**Small mains gear motor for display turntables**

**Who needs it and why**
- Makers of shop displays and moving decorations need a slow mains drive that keeps its speed and needs no care.
- They pin a crank or hub to the shaft. Either direction will do, and it may differ at each start.

**Performance**
- 30 rpm at 50 Hz and 36 rpm at 60 Hz, on 100-127 V; at most 4 W
- 70 mN m continuous
- Starts at every switch-on, at full load, over the whole supply range
- 8 N sideways, 5 mm from the shaft's tip; 8 N endways
- People stop turntables by hand: a blocked shaft must do no damage, with a temperature rise of at most 60 K

**Fit**
- Space: 72 by 56 mm, 24 mm deep behind the bracket, loose leads excepted
- Mass: at most 125 g
- Four holes for M4 screws (ISO 273 medium) at 58 by 6.4 mm; one screw at each end, in either hole, with its 8 mm head on the motor's side
- Shaft 7 mm, 14.5 mm from the pattern's centre, square to its long side, through a 12 mm bracket hole
- At least 14 mm of shaft clear of its bearing; 3 mm cross holes 5 and 10 mm from the tip, at right angles

**Electrical and environment**
- Two leads, 22 AWG, UL 1015, 2.35 mm across, at least 350 mm long outside; each withstands a 20 N pull
- 1,500 V insulation test
- The appliance fuses the supply and earths the bracket
- Indoors, dry, up to 40 °C; no service

**Business**
- 500,000 a year
- Factory cost under US$2
- The maker is a small-motor works. Pieces are loaded by hand at benches, with no adjustment after closing. Its winders lay wire at random, not in layers.

## Design

**Holding speed for two dollars**

The speeds are in the ratio of the two mains frequencies, so the rotor should lock to the mains. A DC motor would need a rectifier and a speed control. A synchronous motor with two coils and a capacitor would choose its direction, but the brief doesn't ask for that. I take one coil, a permanent-magnet rotor and no electronics. The cost aim decides it.

For the stator I weigh wound, laminated poles against claws bent up from sheet round a single ring coil. The can needs a steel floor anyway, and five claws can be lanced out of it. A pole plate across the can carries the rest. This saves a core and several coils.

Ten poles give 600 rpm at 50 Hz, so I need 20:1. Twelve would need only 16.7:1, but at the claws' 12.4 mm radius their pitch falls from 7.8 to 6.5 mm. With claws averaging 5 mm wide, the gaps shrink from 2.8 to 1.5 mm and more flux leaks across.

A single coil makes a field that swaps but doesn't turn, so the rotor must not rest on dead centre. I leave out one plate claw and set the next four claws back by 16 degrees. That weakens the magnetic detent and parks the rotor to one side. The empty place lies over the output shaft, where a claw's opening would take away the metal that holds the shaft's inner bearing.

The magnet is a ferrite ring, 24 mm outside, 16 mm inside and 8.4 mm long. Torque comes in pulses and inertia carries the rotor between them: 10.3 g × (12² + 8²)/2 mm² is about 11 g cm². Too light a rotor hunts at high voltage; too heavy a one misses starts at low voltage.

**A can set by its screws**

The screw heads fix the can. Their centres are 29.2 mm from the middle, so 8 mm heads reach in to 25.18 mm. A round can, 25.1 mm in radius there, would leave under 0.1 mm. A 4.5 mm hole lets a screw shift by 0.25 mm, and its head would then touch. I therefore press the wall flat behind each pair of holes, 24.4 mm from the middle. A shifted head clears the flat by 29 - 4 - 0.25 - 24.4 = 0.35 mm. The flats reach 3.7 mm up from the ears, past a 3.1 mm head.

A separate gearbox would add two end walls and another joint. Instead the gears share the can, under the pole plate. The depth adds up as 0.8 floor, 9.9 for magnet and coil, 1.0 plate, 7.5 gears, 0.8 cover, and 0.8 by which the cover lies inside the rim: 20.8 mm.

Cup and cover are 0.8 mm DC01 steel, zinc-plated. Steel carries the flux and earths the can through the cover's ears. The cup is drawn, and its wall is ironed to 0.6 mm round the gears. This leaves a 0.2 mm step for the plate, which presses in 0.04 mm tight, because a loose plate would put an air gap in the flux path. The wall's two flats are pressed in after the ironing. The plate has flats of its own to pass them, and five sixths of its edge stay tight. The claws are lanced only after the wall is finished; an opened floor would stretch in the draw and carry them outward.

**Twenty to one beside an offset shaft**

Three equal meshes would need a last wheel of about 30 teeth at module 0.8. Centred 14.5 mm out, it would reach 27 mm, through the wall. Four meshes of 10:25, 12:24, 13:26 and 11:22 give exactly 20. The last wheel then reaches 23.9 mm inside a 24.4 mm wall.

I size the shaft for 78 mN m, which puts 78/8.8 = 9 N on the last teeth. Blocked, I estimate pulses of 220 mN m, or 25 N. With the end floats at their worst, 3.35 mm of tooth width stays in mesh: 25/(3.35 × 0.8 × 0.27) = 35 MPa, where 0.27 is the tooth's form factor. The second, third and output gears are therefore glass-filled nylon. The first, fastest gear is acetal and runs against the rotor's nylon pinion. All are moulded; at this volume, cut gears can't meet the cost.

The three loose gears turn on case-hardened pins, cold-headed and ground, pressed into the plate and steadied by the cover. The output gear is moulded over the knurl of a turned steel shaft. A brass bush in the cover and an acetal seat in the plate carry that shaft. The bush touches it over only 3 mm. The shaft could then tilt 0.16 mm at the seat before binding in the bush, and the seat's 0.1 mm play is used up first, so both bearings share a side load.

**Fine wire and mains leads**

The coil has 6,300 turns of 0.071 mm wire. Wound at random, copper fills half of its room. A mean turn of 110 mm gives 693 m, about 3 kilohm and 25 g. The mass limit allows so full a coil, and a full coil runs cooler. I expect 22 mA running at 127 V, 50 Hz and 26 mA stalled, so the coil limits its own stall current.

Wire this fine can't take a pull. A moulded saddle lies over the coil and bends each lead round a horn of 5.6 mm radius. Round teeth then squeeze the lead from 2.35 to 1.85 mm. The solder joint lies beyond them in its own pocket, and tape closes it all. Bobbin and saddle are flame-retardant nylon. The bobbin's guide passes through the cup's floor and keeps the leads off the steel edge.

**Building it open side up**

Bench loading suggests one open can into which everything drops:

1. Stake the centre pin into the cup.
2. Wind the coil, fit saddle and leads, solder, tape, and lower it in with the leads out through the window.
3. Add a bought PTFE washer and the rotor, its magnet glued on and magnetised.
4. Press in the plate with its three pins and shaft seat. A peg on the bobbin sets its angle.
5. Load the third, second and first gears, then the shaft with its gear, then the second washer. Grease.
6. Lower the cover with its bush, bend four rim fingers over it, and test.
7. Stick the label over the claw openings.

**Check against the brief**

- Speed: met, 600/20 = 30 rpm and 720/20 = 36 rpm.
- Power: to be tested. I expect about 2 W running and 2.5 W stalled, plus some iron loss.
- Torque: to be tested. The rotor needs about 5.5 mN m at 78 mN m output; I expect it to hold 7 on 100 V, 60 Hz.
- Starting every time: missed. I expect nearly every start to lock from 110 V up, but perhaps one in five to fail on 100 V, 60 Hz at full load. The window is narrow, since the rotor may hunt on 127 V, 50 Hz. First samples must be tried at both corners and the magnet's bore trimmed. A trim that helps one corner hurts the other, so before release the rotor hub must also be split, to give the magnet a free part-turn before it drives the pinion. How much it needs, and whether both corners then start, is to be tried; it adds a moulding and perhaps some rattle. The model still lacks the split hub.
- Shaft loads: met. 8 N at the outer hole puts 18 N on the bush and 10 N on the seat. The running gear's push can raise these to 22 and 16 N, which makes about 1 MPa on the bush and 2 MPa on the seat; at under 0.02 m/s, greased brass and acetal carry 5 MPa. End loads go to the bush's lip or the seat, where 8 N makes under 0.4 MPa.
- Blocked shaft: missed on two pinions' teeth; the heat is to be tested. I estimate a rise of 50 K, or 90 °C in 40 °C air; the leads are rated for 105 °C. The pulses put 220/(8 × 3.6) = 7.6 N on the acetal gear's pinion: 7.6/(1.6 × 0.6 × 0.27) = 29 MPa, near acetal's yield at that heat. The rotor's plain nylon pinion sees 27 MPa. Both must change to glass-filled nylon or get wider teeth before release. The split hub lets the magnet strike the gears at each swing, so the teeth must be tried with it.
- Space: met, 65 by 50.2 mm in 72 by 56, and 21.2 mm deep over the lead guide, in 24.
- Mass: met. Sheet steel 54 g, coil 25, magnet 10, shaft and bush 9, leads 7 and the rest 10 make about 115 g of 125.
- Bracket hole and shaft: met. The bush is 11 mm in a 12 mm hole, and 16 mm of shaft stands clear, over the 14 asked. The 7 mm shaft is 14.5 mm off centre; its 3 mm holes lie 5 and 10 mm from the tip, at right angles.
- Screws: met. The pattern fits, and a head that sits 0.25 mm off centre clears the can's flat by 0.35 mm. The heads have no room for washers.
- Leads: type met, 22 AWG, UL 1015; length met, about 400 mm outside from a 420 mm cut, against 350. The 20 N pull is to be tested.
- Insulation: 1,500 V to be tested on every motor.
- Indoor use without service: one dose of grease, life to be tested. Nothing seals against water, and the staked can isn't opened for repair.
- Cost: not costed. The single coil, claws from the can's own sheet, ferrite, moulded gears and shared can serve it. All pieces, the split hub and the bench time must be priced against US$2 before release.
- Volume: not shown. Cycle times, above all for winding, must be worked out to set the number of winders and benches.
- Bench loading: met by pressed, headed, turned and moulded pieces that load from one side, with nothing to adjust. Only the label goes on from the other side.

design.py (build123d, millimetres) builds the pieces and their assembly, and ends with product, the parts list, where each made piece names the folder of its shop programs. Its other words: bodies: what moves as one, the first standing still; joins: how the copies of a body hold; joints: a tree, each at 0 in the pose drawn; couples: gears, screws, belts and cables; order: each copy with the way it comes from, and how far; show: about six seconds of the product at work; stands: false if it is held, hung or bolted down; mounted: what a wall, door or bench holds; set: formed after fitting; part_of: the larger machine; in_place: wound, tied or threaded where it sits; yearly: how many are made in a year; spec: the ratings, loads, sizes and flows of such a product; harnesses: wires and cables with their ends, holds and runs, cut to length; fills: oil, gas, sand, potting or vacuum in a vessel, not drawn.

FILE: design.py
"""Claw-pole synchronous gear motor, 100-127 V, 4 W, 30/36 rpm either way. It stands shaft down."""
from math import acos, asin, atan2, copysign, cos, degrees, dist, hypot, pi, prod, radians, sin, sqrt, tan

from build123d import *


# Can
SHEET = 0.8
CAN_R, CAN_H, CAN_CORNER = 25, 20.8, 2.5
TAPER, FLARE = 0.1, 0.2  # the wall opens from the pole plate's seat to the rim, and the rim flares
STEP = 0.2  # the wall is ironed so much thinner round the gears, and the pole plate seats on the step
FLAT_X, FLAT_H, FLAT_PLAY = 24.4, 4.5, 0.2  # the wall is flat behind the screw heads, which may sit off centre; the pole plate passes with this play
JOGGLE = 0.8  # brings the ears level with the rim
NOTCH_H = JOGGLE + SHEET
STAKE_W, STAKE_ANGLE = 2.2, 45
STAKE_LAP, STAKE_PROUD = 0.7, 0.6  # on the cover; beyond the rim before they are bent
DIMPLE_R, DIMPLE_H = 2, 0.6  # sinks the centre pin's head under the label
LABEL_R, LABEL_T = 22.3, 0.1

# Cover
EAR_SPAN, EAR_W, EAR_CORNER = 65, 13.6, 3
EAR_HOLE, EAR_PITCH = 4.5, (58, 6.4)  # ISO 273 clearance holes for M4; ISO 7045 heads clear the can
JOGGLE_X, JOGGLE_RUN = 21.8, 1.4  # inside the rim, so that the ears are flat up to the can
TAB_W, TAB_CORNER, NOTCH_RELIEF = 15.2, 0.4, 0.8
COVER_PLAY, HOLE_PLAY = 0.4, 0.1  # in the rim; round pins and pegs

# Output shaft and bush
SHAFT_AT = (0, -14.5)
SHAFT_D, SHAFT_PLAY, SHAFT_OUT, SHAFT_CHAMFER = 7, 0.05, 16, 0.6
CROSS_D, CROSS_SINK = 3, 5.2  # for 3 mm pins, ISO 8752
CROSS_HOLES = ((5, -15), (10, -105))  # height above the tip, bearing
KNURL_D = 5  # a hidden diamond knurl, drawn plain
TAIL_D = 3
BUSH_D, BUSH_H, BUSH_CHAMFER = 11, 4.5, 0.3
BUSH_LAND, POCKET_D = 3, 7.4  # a short land lets the tail share side loads; grease lies behind it
SPIGOT_D, LIP_D, LIP_H = 9.2, 10.2, 0.3
SEAT_D, SEAT_H, SEAT_SPIGOT, SEAT_DEPTH, SEAT_SINK = 6.4, 3, 5, 0.9, 6

# Stator
PLATE_T, PLATE_TIGHT, PLATE_HOLE = 1, 0.04, 10
INDEX_D, INDEX_R, INDEX_ANGLE = 2.5, 19, -20  # the bobbin's pegs key the plate to the cup here
PEG_H, PEG_LEAD = 3, 0.5  # the plate finds its peg before the bore grips it
POLES, AIR_GAP = 10, 0.4
CLAW_ROOT, CLAW_TIP, CLAW_H, CLAW_BEND, K_FACTOR = 6, 4, 7.8, 0.5, 0.38
NO_CLAW, LAGGING, LAG = 264, 4, 16  # the four claws after the empty place lag: little detent is left, and it parks the rotor off dead centre

# Coil
BOBBIN_PLAY, BOBBIN_R, BOBBIN_WALL, BOBBIN_EDGE, DRAFT = 0.1, 23, 0.65, 0.3, 0.6
PIP_D, PIP_H, PIP_CRUSH, PIP_ANGLE = 1.2, 0.2, 0.04, 50  # three tapered pips give way to the plate and hold the bobbin on the floor
COIL_R, WRAP_T, WIRE_D = 20.5, 0.2, 0.071
SLOT_X, SLOT_W, SLOT_DEPTH = 11.5, 1, 0.15  # the wire's ends pass under the layers in slots of the flange

# Leads
LEAD_D, LEAD_CUT = 2.35, 420  # 22 AWG, UL 1015 (600 V, 105 C); 400 stand out of the can and are drawn short
LEAD_BEND = 6.8  # on the centre line, which leaves over two diameters inside
LEAD_PATHS = (  # x, behind the guide's mouth, above the can
    ((1.5, 0.7, 5.5), (11, 1.5, 8.5), (26, 1.5, 10), (42, 1.5, 8), (54, 1.5, 5.5), (70, 1.5, 4)),
    ((4, -1, 5), (15, -1, 9), (30, -1, 9), (39, -1, 6.5), (48, -1, 5.5), (70, -1, 5)),
)
SADDLE_W, SADDLE_FOOT, SHIELD, RIB, SADDLE_PLAY = 35, 12.3, 0.5, 1, 0.05
ENTRY_H, PORT_W, END_H = 3, 1.6, 1  # the shield is notched under the guide, and has a port for each end of the winding
GRIP_X, GRIP_PITCH, GRIP_R, GRIP_BITE = 9.2, 1.5, 0.5, 0.25  # round teeth, which squeeze the insulation without cutting it
JOINT_X = 14.7
MOUTH = (5, 2.5)  # takes both leads side by side
GUIDE, GUIDE_Y, GUIDE_CORNER, GUIDE_EDGE, GUIDE_PROUD, WINDOW_PLAY = (8, 5.6), 20.8, 0.8, 0.25, 0.4, 0.3

# Rotor: 11 g cm2 carry it through the torque's pulses
MAGNET_R, MAGNET_BORE, MAGNET_H, MAGNET_CHAMFER, KEY_R = 12, 8, 8.4, 0.5, 1
HUB_RIM, HUB_WEB, GLUE = 1.2, 1.4, 0.05
PIN_D, PIN_LEAD, CENTRE_LEAD = 2, 0.2, 0.5
COLLAR_D, COLLAR_H, HEAD_D, HEAD_H = 3.6, 0.8, 3, 0.4
WASHER_D, WASHER_BORE, WASHER_T = 5, 2.2, 0.3

# Gears: 600 rpm / (2.5 x 2 x 2 x 2) = 30 rpm; the teeth are sized for a blocked shaft, some 220 N mm
GEAR_ROOM = 7.5
MESHES = (  # module, pinion teeth, wheel teeth, the wheel's faces above the cover
    (0.6, 10, 25, (0.5, 1.7)),
    (0.6, 12, 24, (2.3, 4.1)),
    (0.7, 13, 26, (4.7, 7.1)),
    (0.8, 11, 22, (0.5, 4.1)),
)
PRESSURE, SHIFT, BACKLASH, GEAR_RIM = radians(20), 0.3, 0.2, 2.5  # shift, backlash and the rim under the roots in modules
PIN_2_R, PIN_3_R = 12, 14.2  # the pins stand between the plate's windows
AXLE_D, PIN_TIGHT = 2.5, 0.03  # the gear pins' shoulders keep the plate on its step
SLEEVE_D, SLEEVE_FILLET, OUTPUT_HUB_D, OVERHANG = 4.4, 0.1, 7, 0.1
WELL_R, WELL_D, WELL_DEPTH = 3.1, 1.3, 0.3
RUN_PLAY = 0.1
END_FLOAT, SHAFT_FLOAT, ROTOR_FLOAT = 0.15, 0.2, 0.2  # at each end

# Heights above the shaft's tip
Z_COVER = SHAFT_OUT + BUSH_H
Z_RIM = Z_COVER - JOGGLE
Z_TOP = Z_RIM + CAN_H
Z_GEARS = Z_COVER + SHEET
Z_PLATE = Z_GEARS + GEAR_ROOM
Z_STEP = Z_PLATE + PLATE_T
Z_COIL = Z_STEP + PIP_H
Z_FLOOR = Z_TOP - SHEET
Z_COLLAR = Z_FLOOR - DIMPLE_H - COLLAR_H
Z_MAGNET = (Z_STEP + Z_FLOOR) / 2
Z_KNURL = Z_GEARS + LIP_H + SHAFT_FLOAT
Z_TAIL = Z_PLATE - SEAT_H - SHAFT_FLOAT

RIM_T = SHEET - STEP
MOUTH_R = CAN_R + TAPER - RIM_T
COVER_R = MOUTH_R - COVER_PLAY / 2
PLATE_D = 2 * (CAN_R - RIM_T) + PLATE_TIGHT
COIL_ROOM = Z_FLOOR - Z_COIL
CLAW_R = MAGNET_R + AIR_GAP
BOBBIN_BORE = hypot(CLAW_R + PLATE_T, CLAW_ROOT / 2) + BOBBIN_PLAY
BARREL_R = BOBBIN_BORE + BOBBIN_WALL + COIL_ROOM / 2 * tan(radians(DRAFT))
SADDLE_R = COIL_R + SHIELD + LEAD_D
LEAD_R = SADDLE_R - LEAD_D / 2
LEAD_H = COIL_ROOM - LEAD_BEND
BEND_X = LEAD_D / 2 + LEAD_BEND
MOUTH_Y = COIL_R + MOUTH[1] / 2
CLAWS = [NO_CLAW + n * 360 / POLES - LAG * (n <= LAGGING) for n in range(1, POLES)]  # the cup's and the plate's in turn
CUP_ROOTS = [Rot(0, 0, a) * Pos(CLAW_R + SHEET + CLAW_BEND, 0, CAN_H) * Rot(0, 180, 0) for a in CLAWS[0::2]]
PLATE_ROOTS = [Rot(0, 0, a) * Pos(CLAW_R - CLAW_BEND, 0, 0) for a in CLAWS[1::2]]
WINDOW = (GUIDE[0] + 2 * WINDOW_PLAY, GUIDE[1] + 2 * WINDOW_PLAY)
UP = (Align.CENTER, Align.CENTER, Align.MIN)


def polar(r, angle):
    return r * cos(radians(angle)), r * sin(radians(angle))


def bearing(a, b):
    return degrees(atan2(b[1] - a[1], b[0] - a[0]))


def meet(a, from_a, b, from_b):
    """The point at these distances from a and b, left of the line from a to b."""
    span = dist(a, b)
    x, y = polar(from_a, bearing(a, b) + degrees(acos((from_a**2 + span**2 - from_b**2) / (2 * from_a * span))))
    return a[0] + x, a[1] + y


# The gear pins follow from the centre distances
CENTRE = (0, 0)
SPANS = [module * (driving + driven) / 2 for module, driving, driven, _ in MESHES]
PIN_3 = meet(SHAFT_AT, SPANS[3], CENTRE, PIN_3_R)
PIN_2 = meet(PIN_3, SPANS[2], CENTRE, PIN_2_R)
PINS = [meet(PIN_2, SPANS[1], CENTRE, SPANS[0]), PIN_2, PIN_3]
AXES = [CENTRE, *PINS, SHAFT_AT]
WELL_AT = (WELL_R, 0, MESHES[2][-1][1] + OVERHANG - WELL_DEPTH)
INDEX_AT = [polar(INDEX_R, INDEX_ANGLE + a) for a in (0, 180)]
COVER_HOLES = [(PIN_D + HOLE_PLAY, at) for at in AXES[:-1]] + [(SPIGOT_D, SHAFT_AT)]
EAR_HOLES = [(EAR_HOLE, (x * EAR_PITCH[0] / 2, y * EAR_PITCH[1] / 2)) for x in (-1, 1) for y in (-1, 1)]
PHASES = [0]  # each wheel turns a gap to its pinion's tooth
for (_, driving, driven, _), a, b in zip(MESHES, AXES, AXES[1:]):
    PHASES.append(bearing(b, a) + (180 - (PHASES[-1] - bearing(a, b)) * driving) / driven)


def turned(*points):
    """A body of revolution about z from (radius, height) points."""
    with BuildPart() as body:
        with BuildSketch(Plane.XZ):
            with BuildLine():
                Polyline(*points, close=True)
            make_face()
        revolve(axis=Axis.Z)
    return body.part


def disc(d, z0, z1):
    return turned((0, z0), (d / 2, z0), (d / 2, z1), (0, z1))


def teeth(module, count, shift, z0, z1):
    """Involute spur teeth with round roots; one tooth points along x."""
    pitch = module * count / 2
    base, root, tip = pitch * cos(PRESSURE), pitch + (shift - 1.25) * module, pitch + (shift + 1) * module
    foot = max(base, root + 0.4 * module)
    at_base = (pi / 2 + 2 * shift * tan(PRESSURE) - BACKLASH / 2) / count + tan(PRESSURE) - PRESSURE
    radii = [foot + (tip - foot) * share for share in (0, 0.1, 0.3, 0.6, 1)]
    flank = [(r, degrees(at_base - tan(acos(base / r)) + acos(base / r))) for r in radii]
    step = 360 / count
    with BuildPart() as gear:
        with BuildSketch(Plane.XY.offset(z0)):
            with BuildLine():
                for a in (step * n for n in range(count)):
                    rising = Spline([polar(r, a - half) for r, half in flank])
                    falling = Spline([polar(r, a + half) for r, half in flank])
                    ThreePointArc(rising @ 1, polar(tip, a), falling @ 1)
                    ThreePointArc(falling @ 0, polar(root, a + step / 2), polar(foot, a + step - flank[0][1]))
            make_face()
        extrude(amount=z1 - z0)
    return gear.part


def bend_allowance(t):
    return pi / 2 * (CLAW_BEND + K_FACTOR * t)


def claw_flat(t):
    """Outline of a claw before it is bent, from its root along x."""
    bend, tip = bend_allowance(t), bend_allowance(t) + CLAW_H - CLAW_BEND
    side = [(0, CLAW_ROOT / 2), (bend, CLAW_ROOT / 2), (tip, CLAW_TIP / 2)]
    return [(x, -y) for x, y in side] + side[::-1]


def claw_window(t):
    """The opening that a claw leaves."""
    with BuildPart() as window:
        with BuildSketch():
            Polygon(*claw_flat(t), align=None)
        extrude(amount=t)
    return window.part


def claw(t):
    """A tapered claw, bent up from a sheet that lies on z = 0."""
    with BuildPart() as finger:
        with BuildSketch(Plane.YZ.offset(CLAW_BEND)):
            with Locations((0, t + CLAW_BEND)):
                Polygon((-CLAW_ROOT / 2, 0), (CLAW_ROOT / 2, 0), (CLAW_TIP / 2, CLAW_H - CLAW_BEND), (-CLAW_TIP / 2, CLAW_H - CLAW_BEND), align=None)
        extrude(amount=t)
        revolve(finger.faces().sort_by(Axis.Z)[0], Axis((0, 0, t + CLAW_BEND), (0, 1, 0)), 90)
    return finger.part


def cup_form(inset):
    """All that a face so far inside the cup's outside encloses."""
    r, top, dimple = CAN_R - inset, CAN_H - inset, DIMPLE_R + inset * tan(pi / 8)
    wall = [(r + TAPER + FLARE, 0), (r + TAPER, SHEET), (r, Z_PLATE - Z_RIM), (r, top)]
    with BuildPart() as form:
        with BuildSketch(Plane.XZ) as section:
            Polygon((0, 0), *wall, (dimple + DIMPLE_H, top), (dimple, top - DIMPLE_H), (0, top - DIMPLE_H), align=None)
            fillet(section.vertices().group_by(Axis.Y)[-1].sort_by(Axis.X)[-1], CAN_CORNER - inset)
        revolve(axis=Axis.Z)
        x, h = FLAT_X - inset, FLAT_H + inset * tan(pi / 8)
        for way in -1, 1:  # flats, which slope back to the round wall
            add(slab((way * x, 0), (way * x, h), (2 * way * x, h + x), (2 * way * x, 0)), mode=Mode.SUBTRACT)
    return form.part


def cup_room():
    """The cup's inside, with the step."""
    with BuildPart() as room:
        add(cup_form(RIM_T))
        split(bisect_by=Plane.XY.offset(Z_STEP - Z_RIM), keep=Keep.BOTTOM)
        add(cup_form(SHEET))
    return room.part


def cup_with(finger):
    """The cup with four fingers of this section, slit from its rim."""
    with BuildPart() as cup:
        add(cup_form(0))
        add(cup_room(), mode=Mode.SUBTRACT)
        with Locations(CUP_ROOTS):
            add(claw_window(SHEET), mode=Mode.SUBTRACT)
            add(claw(SHEET))
        with BuildSketch(Plane.XY.offset(CAN_H)):
            Circle(PIN_D / 2)
            with Locations(INDEX_AT[0]):
                Circle(INDEX_D / 2)
            with Locations((0, GUIDE_Y)):
                RectangleRounded(*WINDOW, GUIDE_CORNER)
        extrude(amount=-CAN_CORNER, mode=Mode.SUBTRACT)
        Box(EAR_SPAN, EAR_W + COVER_PLAY, SHEET, align=UP, mode=Mode.SUBTRACT)
        with BuildSketch(Plane.XZ):
            Rectangle(TAB_W + COVER_PLAY, 2 * NOTCH_H)
            with GridLocations(TAB_W - NOTCH_RELIEF / 2, 0, 2, 1), Locations((0, NOTCH_H)):
                Circle(NOTCH_RELIEF / 2)
        extrude(amount=EAR_SPAN / 2, both=True, mode=Mode.SUBTRACT)
        for a in range(STAKE_ANGLE, 360, 90):
            radial = Plane.XZ.rotated((0, 0, a))
            with BuildSketch(radial):
                with Locations((CAN_R, NOTCH_H / 2)):
                    Rectangle(3 * SHEET, NOTCH_H)
            extrude(amount=STAKE_W / 2, both=True, mode=Mode.SUBTRACT)
            with BuildSketch(radial):
                add(finger)
            extrude(amount=STAKE_W / 2, both=True)
    return cup.part


def make_cup():
    """Its fingers are bent over the cover at their full thickness."""
    toe, face = COVER_R - STAKE_LAP, JOGGLE - RIM_T
    with BuildSketch() as finger:
        Polygon((toe, face), (COVER_R + RIM_T, face), (MOUTH_R + RIM_T, NOTCH_H), (MOUTH_R, NOTCH_H), (COVER_R, JOGGLE), (toe, JOGGLE), align=None)
        fillet(finger.vertices().group_by(Axis.Y)[0].sort_by(Axis.X)[-1], RIM_T)
    return cup_with(finger.sketch)


def joggled(x):
    """The cover's outer and inner face along the ears, from -x to x."""
    face = [(JOGGLE_X, 0), (JOGGLE_X + JOGGLE_RUN, -JOGGLE)]
    mitre = SHEET * tan(atan2(JOGGLE, JOGGLE_RUN) / 2)
    halves = [*face, (x, -JOGGLE)], [*[(u + mitre, z + SHEET) for u, z in face], (x, SHEET - JOGGLE)]
    return [[(-u, z) for u, z in half[::-1]] + half for half in halves]


def slab(*points):
    """A prism along y from (x, height) points."""
    with BuildPart() as prism:
        with BuildSketch(Plane.XZ):
            with BuildLine():
                Polyline(*points, close=True)
            make_face()
        extrude(amount=EAR_SPAN / 2, both=True)
    return prism.part


def cover_outline():
    with BuildSketch() as outline:
        Circle(CAN_R)
        Rectangle(TAB_W, EAR_SPAN, mode=Mode.INTERSECT)
        fillet(outline.vertices(), TAB_CORNER)
        Circle(COVER_R)
        RectangleRounded(EAR_SPAN, EAR_W, EAR_CORNER)
    return outline.sketch


def make_cover():
    face, back = joggled(EAR_SPAN)
    with BuildPart() as cover:
        add(slab(*face, *back[::-1]))
        with BuildSketch():
            add(cover_outline())
            for d, at in COVER_HOLES + EAR_HOLES:
                with Locations(at):
                    Circle(d / 2, mode=Mode.SUBTRACT)
        extrude(amount=2 * SHEET, both=True, mode=Mode.INTERSECT)
    return cover.part


def make_pole_plate():
    with BuildPart() as plate:
        Cylinder(PLATE_D / 2, PLATE_T, align=UP)
        Box(2 * (FLAT_X - RIM_T - FLAT_PLAY), 2 * CAN_R, PLATE_T, align=UP, mode=Mode.INTERSECT)  # passes the cup's flats
        for d, places in (PLATE_HOLE, [CENTRE]), (INDEX_D, INDEX_AT), (PIN_D, PINS):
            with Locations(places):
                Hole(d / 2)
        with Locations((*SHAFT_AT, PLATE_T)):
            CounterSinkHole(SEAT_SPIGOT / 2, SEAT_SINK / 2, counter_sink_angle=90)
        with Locations(PLATE_ROOTS):
            add(claw_window(PLATE_T), mode=Mode.SUBTRACT)
            add(claw(PLATE_T))
    return plate.part


def make_label():
    with BuildPart() as label:
        with BuildSketch():
            Circle(LABEL_R)
            with Locations((0, GUIDE_Y)):
                RectangleRounded(*WINDOW, GUIDE_CORNER, mode=Mode.SUBTRACT)
        extrude(amount=LABEL_T)
    return label.part


def flange(r):
    """Thickness of a bobbin flange, which tapers to its rim."""
    return BOBBIN_WALL + (BOBBIN_R - r) * tan(radians(DRAFT))


def groove(r):
    """Section of the room between the flanges, out to radius r."""
    return [(BARREL_R, flange(BARREL_R)), (r, flange(r)), (r, COIL_ROOM - flange(r)), (BARREL_R, COIL_ROOM - flange(BARREL_R))]


def wire_slots():
    with BuildPart() as slots:
        with BuildSketch(Plane.XY.offset(BOBBIN_WALL - SLOT_DEPTH)):
            with GridLocations(2 * SLOT_X, 0, 2, 1):
                Rectangle(SLOT_W, BOBBIN_R, align=(Align.CENTER, Align.MIN))
            Circle(BARREL_R, mode=Mode.SUBTRACT)
        extrude(amount=BOBBIN_WALL)
    return slots.part


def make_bobbin():
    """Its lead guide stands through the cup's window; two pegs in line enter the cup's floor and the plate."""
    mouth, peg = BARREL_R - BOBBIN_WALL, (INDEX_D - HOLE_PLAY) / 2
    with BuildPart() as bobbin:
        add(turned((mouth, 0), (BOBBIN_R, 0), (BOBBIN_R, COIL_ROOM), (mouth, COIL_ROOM), (BOBBIN_BORE, COIL_ROOM / 2)))
        chamfer(bobbin.faces().sort_by(Axis.Z)[-1].outer_wire().edges(), BOBBIN_EDGE)
        with BuildSketch(Plane.XY.offset(COIL_ROOM - BOBBIN_WALL)):
            with Locations((0, GUIDE_Y)):
                RectangleRounded(*GUIDE, GUIDE_CORNER)
        extrude(amount=BOBBIN_WALL + SHEET + GUIDE_PROUD)
        with BuildSketch(Plane.XY.offset(COIL_ROOM / 2)):
            with Locations((0, MOUTH_Y)):
                RectangleRounded(*MOUTH, GUIDE_CORNER / 2)
        extrude(amount=COIL_ROOM, mode=Mode.SUBTRACT)
        fillet(bobbin.faces().sort_by(Axis.Z)[-1].edges(), GUIDE_EDGE)
        with Locations(INDEX_AT[0]):
            add(turned((0, -PEG_H), (peg - PEG_LEAD, -PEG_H), (peg, PEG_LEAD - PEG_H), (peg, COIL_ROOM + SHEET - HOLE_PLAY), (0, COIL_ROOM + SHEET - HOLE_PLAY)))
        add(turned(*groove(BOBBIN_R)), mode=Mode.SUBTRACT)
        add(wire_slots(), mode=Mode.SUBTRACT)
        with PolarLocations(BARREL_R, 3, PIP_ANGLE):
            add(turned((0, 0), (PIP_D / 2, 0), (PIP_D / 4, -PIP_H - PIP_CRUSH), (0, -PIP_H - PIP_CRUSH)))
    return bobbin.part


def make_winding():
    """One ring coil."""
    return turned(*groove(COIL_R))


def make_lead_saddle():
    """It shields the coil from leads and joints. Each lead bends round a horn and is pressed between two pairs of teeth,
    which take a pull; its joint lies beyond them in a pocket of its own."""
    low = flange(COIL_R) + SADDLE_PLAY
    high, horn, ledge = COIL_ROOM - low, LEAD_BEND - LEAD_D / 2, LEAD_H - LEAD_D / 2
    foot = Plane.XZ.offset(-SADDLE_FOOT)
    with BuildPart() as saddle:
        add(disc(2 * (COIL_R + SHIELD), low, high))
        with BuildSketch(foot):
            with Locations((0, high)):  # notch under the guide
                Rectangle(2 * BEND_X, 2 * ENTRY_H)
            with Locations((BEND_X, COIL_ROOM)):
                Circle(horn - RIB / 2, mode=Mode.SUBTRACT)
        extrude(amount=-SADDLE_R, mode=Mode.SUBTRACT)
        with BuildSketch(foot):
            with Locations((LEAD_D + SADDLE_W / 2, COIL_ROOM)):  # horn, which runs on as the pocket's roof
                SlotOverall(SADDLE_W, 2 * horn)
                SlotOverall(SADDLE_W - 2 * RIB, 2 * (horn - RIB), mode=Mode.SUBTRACT)
            with Locations((SADDLE_W / 2 - RIB / 2, 0)):  # end wall
                Rectangle(RIB, 2 * COIL_ROOM)
            Rectangle(2 * SLOT_X, 2 * ledge)
            with Locations((GRIP_X, LEAD_H)), GridLocations(GRIP_PITCH, LEAD_D + 2 * (GRIP_R - GRIP_BITE), 2, 2):
                Circle(GRIP_R)
            Rectangle(SADDLE_W, 2 * COIL_ROOM, mode=Mode.INTERSECT)
        extrude(amount=-SADDLE_R)
        with Locations((SLOT_X, 0)):  # port over the flange's slot
            Box(PORT_W, 2 * SADDLE_R, 2 * ledge, mode=Mode.SUBTRACT)
        add(turned((COIL_R, low), (SADDLE_R, low), (SADDLE_R, high), (COIL_R, high)), mode=Mode.INTERSECT)
        split(bisect_by=foot, keep=Keep.BOTTOM)
        split(bisect_by=Plane.YZ)
        mirror(about=Plane.YZ)
    return saddle.part


def make_coil_wrap():
    """Tape round the winding and over the saddle, whose channels it shuts."""
    half = degrees(asin(SADDLE_W / 2 / SADDLE_R))
    with BuildPart() as wrap:
        with BuildSketch(Plane.XY.offset(flange(COIL_R))):
            for more, mode in (WRAP_T, Mode.ADD), (0, Mode.SUBTRACT):
                r, bulge = COIL_R + more, SADDLE_R + more
                foot = half + degrees(acos(r / bulge))
                with BuildSketch(mode=mode):
                    with BuildLine():
                        over = CenterArc(CENTRE, bulge, 90 - half, 2 * half)
                        back = CenterArc(CENTRE, r, 90 + foot, 360 - 2 * foot)
                        Line(over @ 1, back @ 0)
                        Line(back @ 1, over @ 0)
                    make_face()
        extrude(amount=COIL_ROOM - 2 * flange(COIL_R))
    return wrap.part


def magnet_ring(stock):
    with BuildPart() as magnet:
        Cylinder(MAGNET_R + stock, MAGNET_H)
        Hole(MAGNET_BORE - stock)
        chamfer(magnet.edges().filter_by(GeomType.CIRCLE).sort_by(SortBy.RADIUS)[:2], MAGNET_CHAMFER + stock)
        with PolarLocations(MAGNET_BORE, 2):
            Hole(KEY_R)
    return magnet.part


def make_magnet():
    """Ferrite ring with ten poles round its outside and two keyways."""
    return magnet_ring(0)


def sleeve_roots(body):
    """The edges where a sleeve leaves the body that it runs through."""
    return body.edges().filter_by(GeomType.CIRCLE).filter_by(lambda edge: abs(edge.length - pi * SLEEVE_D) < 0.001).sort_by(Axis.Z)[1:-1]


def make_rotor_hub():
    """Its origin is the middle of the magnet, which is glued on over two keys and down to a cone."""
    module, count, _, (_, high) = MESHES[0]
    cover, end = Z_GEARS - Z_MAGNET, MAGNET_H / 2
    shoulder, tip_r = cover + high + 2 * (ROTOR_FLOAT + END_FLOAT), module * (count / 2 + 1 + SHIFT)
    seat, slope = MAGNET_BORE - GLUE, tan(radians(DRAFT))
    with BuildPart() as hub:
        add(turned((0, -end), (MAGNET_BORE + MAGNET_CHAMFER, -end), (seat, MAGNET_CHAMFER + GLUE - end), (seat, end), (0, end)))
        with PolarLocations(MAGNET_BORE, 2):
            Cylinder(KEY_R - GLUE, MAGNET_H)
        for way in -1, 1:
            web, face, inside = way * HUB_WEB / 2, way * end, seat - HUB_RIM
            add(turned((0, web), (inside, web), (inside + abs(face - web) * slope, face), (0, face)), mode=Mode.SUBTRACT)
        add(turned((0, shoulder), (tip_r, shoulder), (tip_r - shoulder * slope, 0), (0, 0)))
        add(teeth(module, count, SHIFT, cover + WASHER_T + ROTOR_FLOAT, shoulder))
        add(disc(SLEEVE_D, 0, Z_COLLAR - WASHER_T - ROTOR_FLOAT - Z_MAGNET))
        Hole((PIN_D + RUN_PLAY) / 2)
    return hub.part


def recess(n):
    """Radius, floor and open face of the recess in the wheel of mesh n, on the side away from its pinion."""
    module, _, count, (low, high) = MESHES[n]
    back, face = (high, low) if n + 1 < len(MESHES) and MESHES[n + 1][-1][0] > low else (low, high)
    return module * (count / 2 - SHIFT - 1.25 - GEAR_RIM), face + (back - face) / 3, face


def wheel(n):
    """Wheel of mesh n; z = 0 is the cover's inner face."""
    module, _, count, (low, high) = MESHES[n]
    r, floor, face = recess(n)
    with BuildPart() as gear:
        add(teeth(module, count, -SHIFT, low, high))
        add(disc(2 * r, floor, face), mode=Mode.SUBTRACT)
    return gear.part


def compound_gear(n):
    """Wheel of mesh n and pinion of the next on one sleeve."""
    low, high = MESHES[n][-1]
    module, count, _, (next_low, next_high) = MESHES[n + 1]
    start, end = (high, next_high + OVERHANG) if next_low > low else (next_low - OVERHANG, low)
    with BuildPart() as gear:
        add(wheel(n))
        add(teeth(module, count, SHIFT, start, end))
        add(disc(SLEEVE_D, END_FLOAT, GEAR_ROOM - END_FLOAT))
        fillet(sleeve_roots(gear), SLEEVE_FILLET)
        Hole((AXLE_D + RUN_PLAY) / 2)
    return gear.part


def make_first_gear():
    return compound_gear(0)


def make_second_gear():
    """A well in the pinion's end sinks the gate, since the first wheel passes under the recess."""
    with BuildPart() as gear:
        add(compound_gear(1))
        with Locations(WELL_AT):
            Cylinder(WELL_D / 2, WELL_DEPTH, align=UP, mode=Mode.SUBTRACT)
    return gear.part


def make_third_gear():
    return compound_gear(2)


def make_output_gear():
    with BuildPart() as gear:
        add(wheel(3))
        add(disc(OUTPUT_HUB_D, Z_KNURL - Z_GEARS, Z_TAIL - Z_GEARS))
        Hole(KNURL_D / 2)
    return gear.part


def shaft_profile():
    """(radius, height) from the tip to the tail."""
    r, tail, c = (SHAFT_D - SHAFT_PLAY) / 2, TAIL_D / 2, SHAFT_CHAMFER
    return [(r - c, 0), (r, c), (r, Z_KNURL), (KNURL_D / 2, Z_KNURL), (KNURL_D / 2, Z_TAIL), (tail, Z_TAIL), (tail, Z_PLATE - c / 2), (tail - c / 2, Z_PLATE)]


def make_output_shaft():
    with BuildPart() as shaft:
        add(turned((0, 0), *shaft_profile(), (0, Z_PLATE)))
        for z, a in CROSS_HOLES:
            for side in a, a + 180:
                with Locations(Plane((*polar((SHAFT_D - SHAFT_PLAY) / 2, side), z), z_dir=polar(1, side))):
                    CounterSinkHole(CROSS_D / 2, CROSS_SINK / 2, SHAFT_D / 2, 90)
    return shaft.part


def make_bush():
    """z = 0 is the cover's outer face; the lip is staked over its inner face."""
    with BuildPart() as bush:
        add(disc(BUSH_D, -BUSH_H, 0))
        chamfer(bush.edges().sort_by(Axis.Z)[0], BUSH_CHAMFER)
        add(disc(SPIGOT_D, 0, SHEET))
        add(disc(LIP_D, SHEET, SHEET + LIP_H))
        Hole(SHAFT_D / 2)
        add(disc(POCKET_D, BUSH_LAND - BUSH_H, SHEET + LIP_H), mode=Mode.SUBTRACT)
    return bush.part


def make_shaft_seat():
    """z = 0 is the pole plate's face; the spigot is hot-staked into the countersink behind it."""
    r, throat = SEAT_SPIGOT / 2, PLATE_T - (SEAT_SINK - SEAT_SPIGOT) / 2
    with BuildPart() as seat:
        add(disc(SEAT_D, -SEAT_H, 0))
        add(turned((0, 0), (r, 0), (r, throat), (r + SEAT_DEPTH - throat, SEAT_DEPTH), (0, SEAT_DEPTH)))
        Hole((TAIL_D + RUN_PLAY) / 2)
    return seat.part


def make_centre_pin():
    """z = 0 is the cover's outer face; the head is staked over the cup's dimple."""
    collar = Z_COLLAR - Z_COVER
    head = collar + COLLAR_H + SHEET
    with BuildPart() as pin:
        add(disc(PIN_D, -CENTRE_LEAD, head))
        chamfer(pin.edges().sort_by(Axis.Z)[0], CENTRE_LEAD)
        add(disc(COLLAR_D, collar, collar + COLLAR_H))
        add(disc(HEAD_D, head, head + HEAD_H))
    return pin.part


def gear_pin_profile(stock=0):
    """(radius, height); both ends are alike, and z = 0 is the lower shoulder."""
    end, axle = (PIN_D + PIN_TIGHT) / 2 + stock, AXLE_D / 2 + stock
    half = [(0, -PLATE_T), (end - PIN_LEAD, -PLATE_T), (end, PIN_LEAD - PLATE_T), (end, 0), (axle, 0)]
    return half + [(r, GEAR_ROOM - z) for r, z in half[::-1]]


def make_gear_pin():
    return turned(*gear_pin_profile())


def make_thrust_washer():
    with BuildPart() as washer:
        Cylinder(WASHER_D / 2, WASHER_T, align=UP)
        Hole(WASHER_BORE / 2)
    return washer.part


if __name__ == "__main__":
    gear_pin, washer = make_gear_pin(), make_thrust_washer()
    gear_at = [Pos(*at, Z_GEARS) * Rot(0, 0, phase) for at, phase in zip(AXES[1:], PHASES[1:])]
    assembly = Compound(children=[
        Pos(0, 0, Z_RIM) * make_cup(),  # Cup-1
        Pos(0, 0, Z_COVER) * make_cover(),  # Cover-1
        Pos(0, 0, Z_TOP) * make_label(),  # Label-1
        Pos(0, 0, Z_PLATE) * make_pole_plate(),  # Pole plate-1
        Pos(0, 0, Z_COIL) * make_bobbin(),  # Bobbin-1
        Pos(0, 0, Z_COIL) * make_winding(),  # Winding-1
        Pos(0, 0, Z_COIL) * make_lead_saddle(),  # Lead saddle-1
        Pos(0, 0, Z_COIL) * make_coil_wrap(),  # Coil wrap-1
        Pos(0, 0, Z_COVER) * make_centre_pin(),  # Centre pin-1
        Pos(0, 0, Z_MAGNET) * make_magnet(),  # Magnet-1
        Pos(0, 0, Z_MAGNET) * make_rotor_hub(),  # Rotor hub-1
        *[Pos(0, 0, z) * washer for z in (Z_COLLAR - WASHER_T, Z_GEARS)],  # Thrust washer
        *[Pos(*at, Z_GEARS) * gear_pin for at in PINS],  # Gear pin
        gear_at[0] * make_first_gear(),  # First gear-1
        gear_at[1] * make_second_gear(),  # Second gear-1
        gear_at[2] * make_third_gear(),  # Third gear-1
        gear_at[3] * make_output_gear(),  # Output gear-1
        Pos(*SHAFT_AT, 0) * make_output_shaft(),  # Output shaft-1
        Pos(*SHAFT_AT, Z_COVER) * make_bush(),  # Bush-1
        Pos(*SHAFT_AT, Z_PLATE) * make_shaft_seat(),  # Shaft seat-1
    ])

TRAIN = ["rotor", "first", "second", "third", "output"]
GEARS = ["Rotor hub-1", "First gear-1", "Second gear-1", "Third gear-1", "Output gear-1"]
GEAR_PINS = [f"Gear pin-{n}" for n in range(1, len(PINS) + 1)]
RATIO = prod(driven / driving for _, driving, driven, _ in MESHES)
TORQUE, ROTOR_TORQUE, SIDE_LOAD = 78, 7, 10  # N mm at the shaft; N mm at the rotor on 100 V, 60 Hz; N
AMPS = 0.04  # the rated 4 W on 100 V
END_RUN, POCKET_RUN, LEAD_RUNS = 5.2, 5.6, (89, 86)  # free lengths: coil to joint, which lies slack; joint to teeth; teeth to the open ends
BELOW, ABOVE = {"from": [0, 0, -1], "travel": 35}, {"from": [0, 0, 1], "travel": 25}


def on_coil(x, height, r=LEAD_R):
    return x, sqrt(r**2 - x**2), Z_COIL + height


def to_guide(x):
    """The way round the coil from x toward the guide."""
    return copysign(sqrt(1 - (x / LEAD_R) ** 2), -x), abs(x) / LEAD_R, 0


def curve(through, start, end, steps):
    """Even steps along a smooth line, which starts and ends in these directions."""
    line = Spline(through, tangents=[start, end], tangent_scalars=[1, 1])
    return [list(line @ (n / steps)) for n in range(steps)]


def lead(net, side, path, free):
    """An end of the winding is wrapped round the lead's tip and soldered. The lead passes the teeth and the horn, and leaves through the guide."""
    joint, grip = side * JOINT_X, side * GRIP_X
    bend = [on_coil(side * (BEND_X - u), COIL_ROOM - v) for u, v in (polar(LEAD_BEND, a) for a in (90, 60, 30))]
    arch = [(x, MOUTH_Y + y, Z_TOP + z) for x, y, z in ((side * LEAD_D / 2, 0, -SHEET), *path)]
    points = curve([*bend, arch[0]], to_guide(side * BEND_X), (0, 0, 1), 7) + curve(arch, (0, 0, 1), (1, 0, 0), 40)
    return {
        "name": f"Lead {net} ({LEAD_CUT} long, drawn short)",
        "after": "Lead saddle-1",
        "ends": {"coil": {"on": "Winding-1", "by": "lead", "at": on_coil(side * SLOT_X, END_H, COIL_R), "out": [0, 1, 0]},
                 "joint": {"on": "Winding-1", "by": "solder", "at": on_coil(joint, LEAD_H), "out": to_guide(joint)},
                 "mains": {"by": "open", "at": arch[-1], "out": [-1, 0, 0]}},
        "holds": {"grip": {"by": "Lead saddle-1", "at": on_coil(grip, LEAD_H), "along": to_guide(grip)}},
        "runs": [["coil", END_RUN, "joint", POCKET_RUN, "grip"], {"via": ["grip", free, *points, "mains"], "dressed": True}],
        "wires": [[net, "coil.1", "joint.1", "AWG41 enamelled orange", AMPS],
                  [net, "joint.1", "mains.1", "AWG22 600 V blue", AMPS]],
    }


product = {
    "name": "AC synchronous gear motor, 30/36 rpm",
    "yearly": 500000,
    "pieces": {
        "Cup": {"folder": "cup", "material": "steel DC01", "finish": "zinc steel", "set": True},
        "Cover": {"folder": "cover", "material": "steel DC01", "finish": "zinc steel"},
        "Label": {"folder": "label", "material": "polyester film", "finish": "#dcdeee plastic"},
        "Pole plate": {"folder": "pole_plate", "material": "steel DC01", "finish": "zinc steel"},
        "Bobbin": {"folder": "bobbin", "material": "PA6 V0", "finish": "white plastic"},
        "Winding": {"folder": "winding", "material": "copper winding", "finish": "copper"},
        "Lead saddle": {"folder": "lead_saddle", "material": "PA6 V0", "finish": "white plastic"},
        "Coil wrap": {"folder": "coil_wrap", "material": "insulation winding", "finish": "yellow plastic"},  # adhesive polyester tape, drawn as one shell
        "Centre pin": {"folder": "centre_pin", "material": "case-hardening steel 16MnCr5", "finish": "ground steel", "set": True},
        "Magnet": {"folder": "magnet", "material": "ceramic ferrite magnet", "finish": "dark grey"},
        "Rotor hub": {"folder": "rotor_hub", "material": "PA6", "finish": "#9a4a2a plastic"},
        "Thrust washer": {"bought": "ptfe washer M2, 2.2 x 5 x 0.3", "material": "ptfe", "finish": "white plastic", "grams": 0.01},
        "Gear pin": {"folder": "gear_pin", "material": "case-hardening steel 16MnCr5", "finish": "ground steel"},
        "First gear": {"folder": "first_gear", "material": "acetal (POM)", "finish": "white plastic"},
        "Second gear": {"folder": "second_gear", "material": "PA6-GF30", "finish": "#e8dcb8 plastic"},
        "Third gear": {"folder": "third_gear", "material": "PA6-GF30", "finish": "#e8dcb8 plastic"},
        "Output gear": {"folder": "output_gear", "material": "PA6-GF30", "finish": "#e8dcb8 plastic"},
        "Output shaft": {"folder": "output_shaft", "material": "free-cutting steel 11SMnPb30", "finish": "nickel"},
        "Bush": {"folder": "bush", "material": "brass C260", "finish": "nickel", "set": True},
        "Shaft seat": {"folder": "shaft_seat", "material": "acetal (POM)", "finish": "black plastic", "set": True},
    },
    "bodies": {
        "frame": ["Cup-1"],
        "rotor": ["Rotor hub-1", "Magnet-1"],  # turned by the claws' field; it starts either way
        **{name: [gear] for name, gear in zip(TRAIN[1:-1], GEARS[1:-1])},
        "output": ["Output shaft-1", "Output gear-1"],
    },
    "joins": [
        ["Cup-1", "Cover-1", "stake"],
        ["Centre pin-1", "Cup-1", "stake"],
        ["Bush-1", "Cover-1", "stake"],
        ["Pole plate-1", "Cup-1", "press"],
        ["Shaft seat-1", "Pole plate-1", "stake"],
        *[[pin, "Pole plate-1", "press"] for pin in GEAR_PINS],
        ["Winding-1", "Bobbin-1", "linked"],
        ["Coil wrap-1", "Winding-1", "glue"],
        ["Coil wrap-1", "Lead saddle-1", "glue"],
        ["Label-1", "Cup-1", "glue"],
        ["Magnet-1", "Rotor hub-1", "glue"],
        ["Output gear-1", "Output shaft-1", "overmould"],
    ],
    "joints": [{"name": name, "type": "hinge", "on": "frame", "moves": name, "at": [*at, Z_GEARS], "axis": [0, 0, 1]} for name, at in zip(TRAIN, AXES)],
    "couples": [{"follows": TRAIN[n + 1], "drive": TRAIN[n], "ratio": -driving / driven, "between": [GEARS[n + 1], GEARS[n]]} for n, (_, driving, driven, _) in enumerate(MESHES)],
    # No fuse or earth lead: the coil's impedance limits a stall, and the appliance fuses the supply and earths the ears.
    "harnesses": [*map(lead, "LN", (-1, 1), LEAD_PATHS, LEAD_RUNS)],
    "order": [
        {"put": ["Cup-1"]},
        {"put": ["Centre pin-1"], **BELOW},
        {"group": "coil", "steps": [{"put": ["Bobbin-1"]}, {"put": ["Winding-1"], "in_place": "wound"},
                                    {"put": ["Lead saddle-1"], "from": [0, 1, 0], "travel": 10}, {"put": ["Coil wrap-1"], "in_place": "wound"}]},
        {"put": ["@coil"], **BELOW},
        {"put": ["Thrust washer-1"], **BELOW},
        {"group": "rotor", "steps": [{"put": ["Rotor hub-1"]}, {"put": ["Magnet-1"], **ABOVE}]},
        {"put": ["@rotor"], **BELOW},
        {"group": "plate", "steps": [{"put": ["Pole plate-1"]}, {"put": [*GEAR_PINS, "Shaft seat-1"], **BELOW}]},
        {"put": ["@plate"], **BELOW},
        *[{"put": [GEARS[n]], **BELOW} for n in (3, 2, 1)],
        {"group": "shaft", "steps": [{"put": ["Output shaft-1"]}, {"put": ["Output gear-1"], **ABOVE}]},  # the gear is moulded in place, not pushed on
        {"put": ["@shaft"], **BELOW},
        {"put": ["Thrust washer-2"], **BELOW},
        {"group": "cover", "steps": [{"put": ["Cover-1"]}, {"put": ["Bush-1"], **BELOW}]},
        {"put": ["@cover"], **BELOW},
        {"put": ["Label-1"], **ABOVE},
    ],
    "show": [{"move": {"rotor": 10800}, "seconds": 3, "steady": True}, {"move": {"rotor": 0}, "seconds": 3, "steady": True}],
    "fills": [{"in": "Cup-1", "of": "plastic-safe grease", "litres": 0.0005}],  # on teeth and pins, in the seat and the bush's pocket, for life
    "stands": False,
    "mounted": ["Cover-1"],
    "part_of": "display turntable",
    "spec": {
        "volts": 127,  # the top of 100 to 127 V, 50 or 60 Hz
        "watts": 4,  # the rating; running it takes about 2, stalled 2.5
        "size": [EAR_SPAN, 2 * CAN_R, None],
        "grams": 110,
        "mates": [["Cover-1", f"holes {EAR_PITCH[0]}"], ["Output shaft-1", f"pinned shaft {SHAFT_D}"]],
        "work": [{"drive": "rotor", "by": "motor", "out": "output", "travel": 360 / RATIO, "newtons": TORQUE, "rated": ROTOR_TORQUE}],
        "loads": [{"joint": "output", "newton_metres": TORQUE / 1000}, {"on": "Output shaft-1", "newtons": SIDE_LOAD, "way": [1, 0, 0], "at": [*SHAFT_AT, CROSS_HOLES[0][0]]}],
    },
}
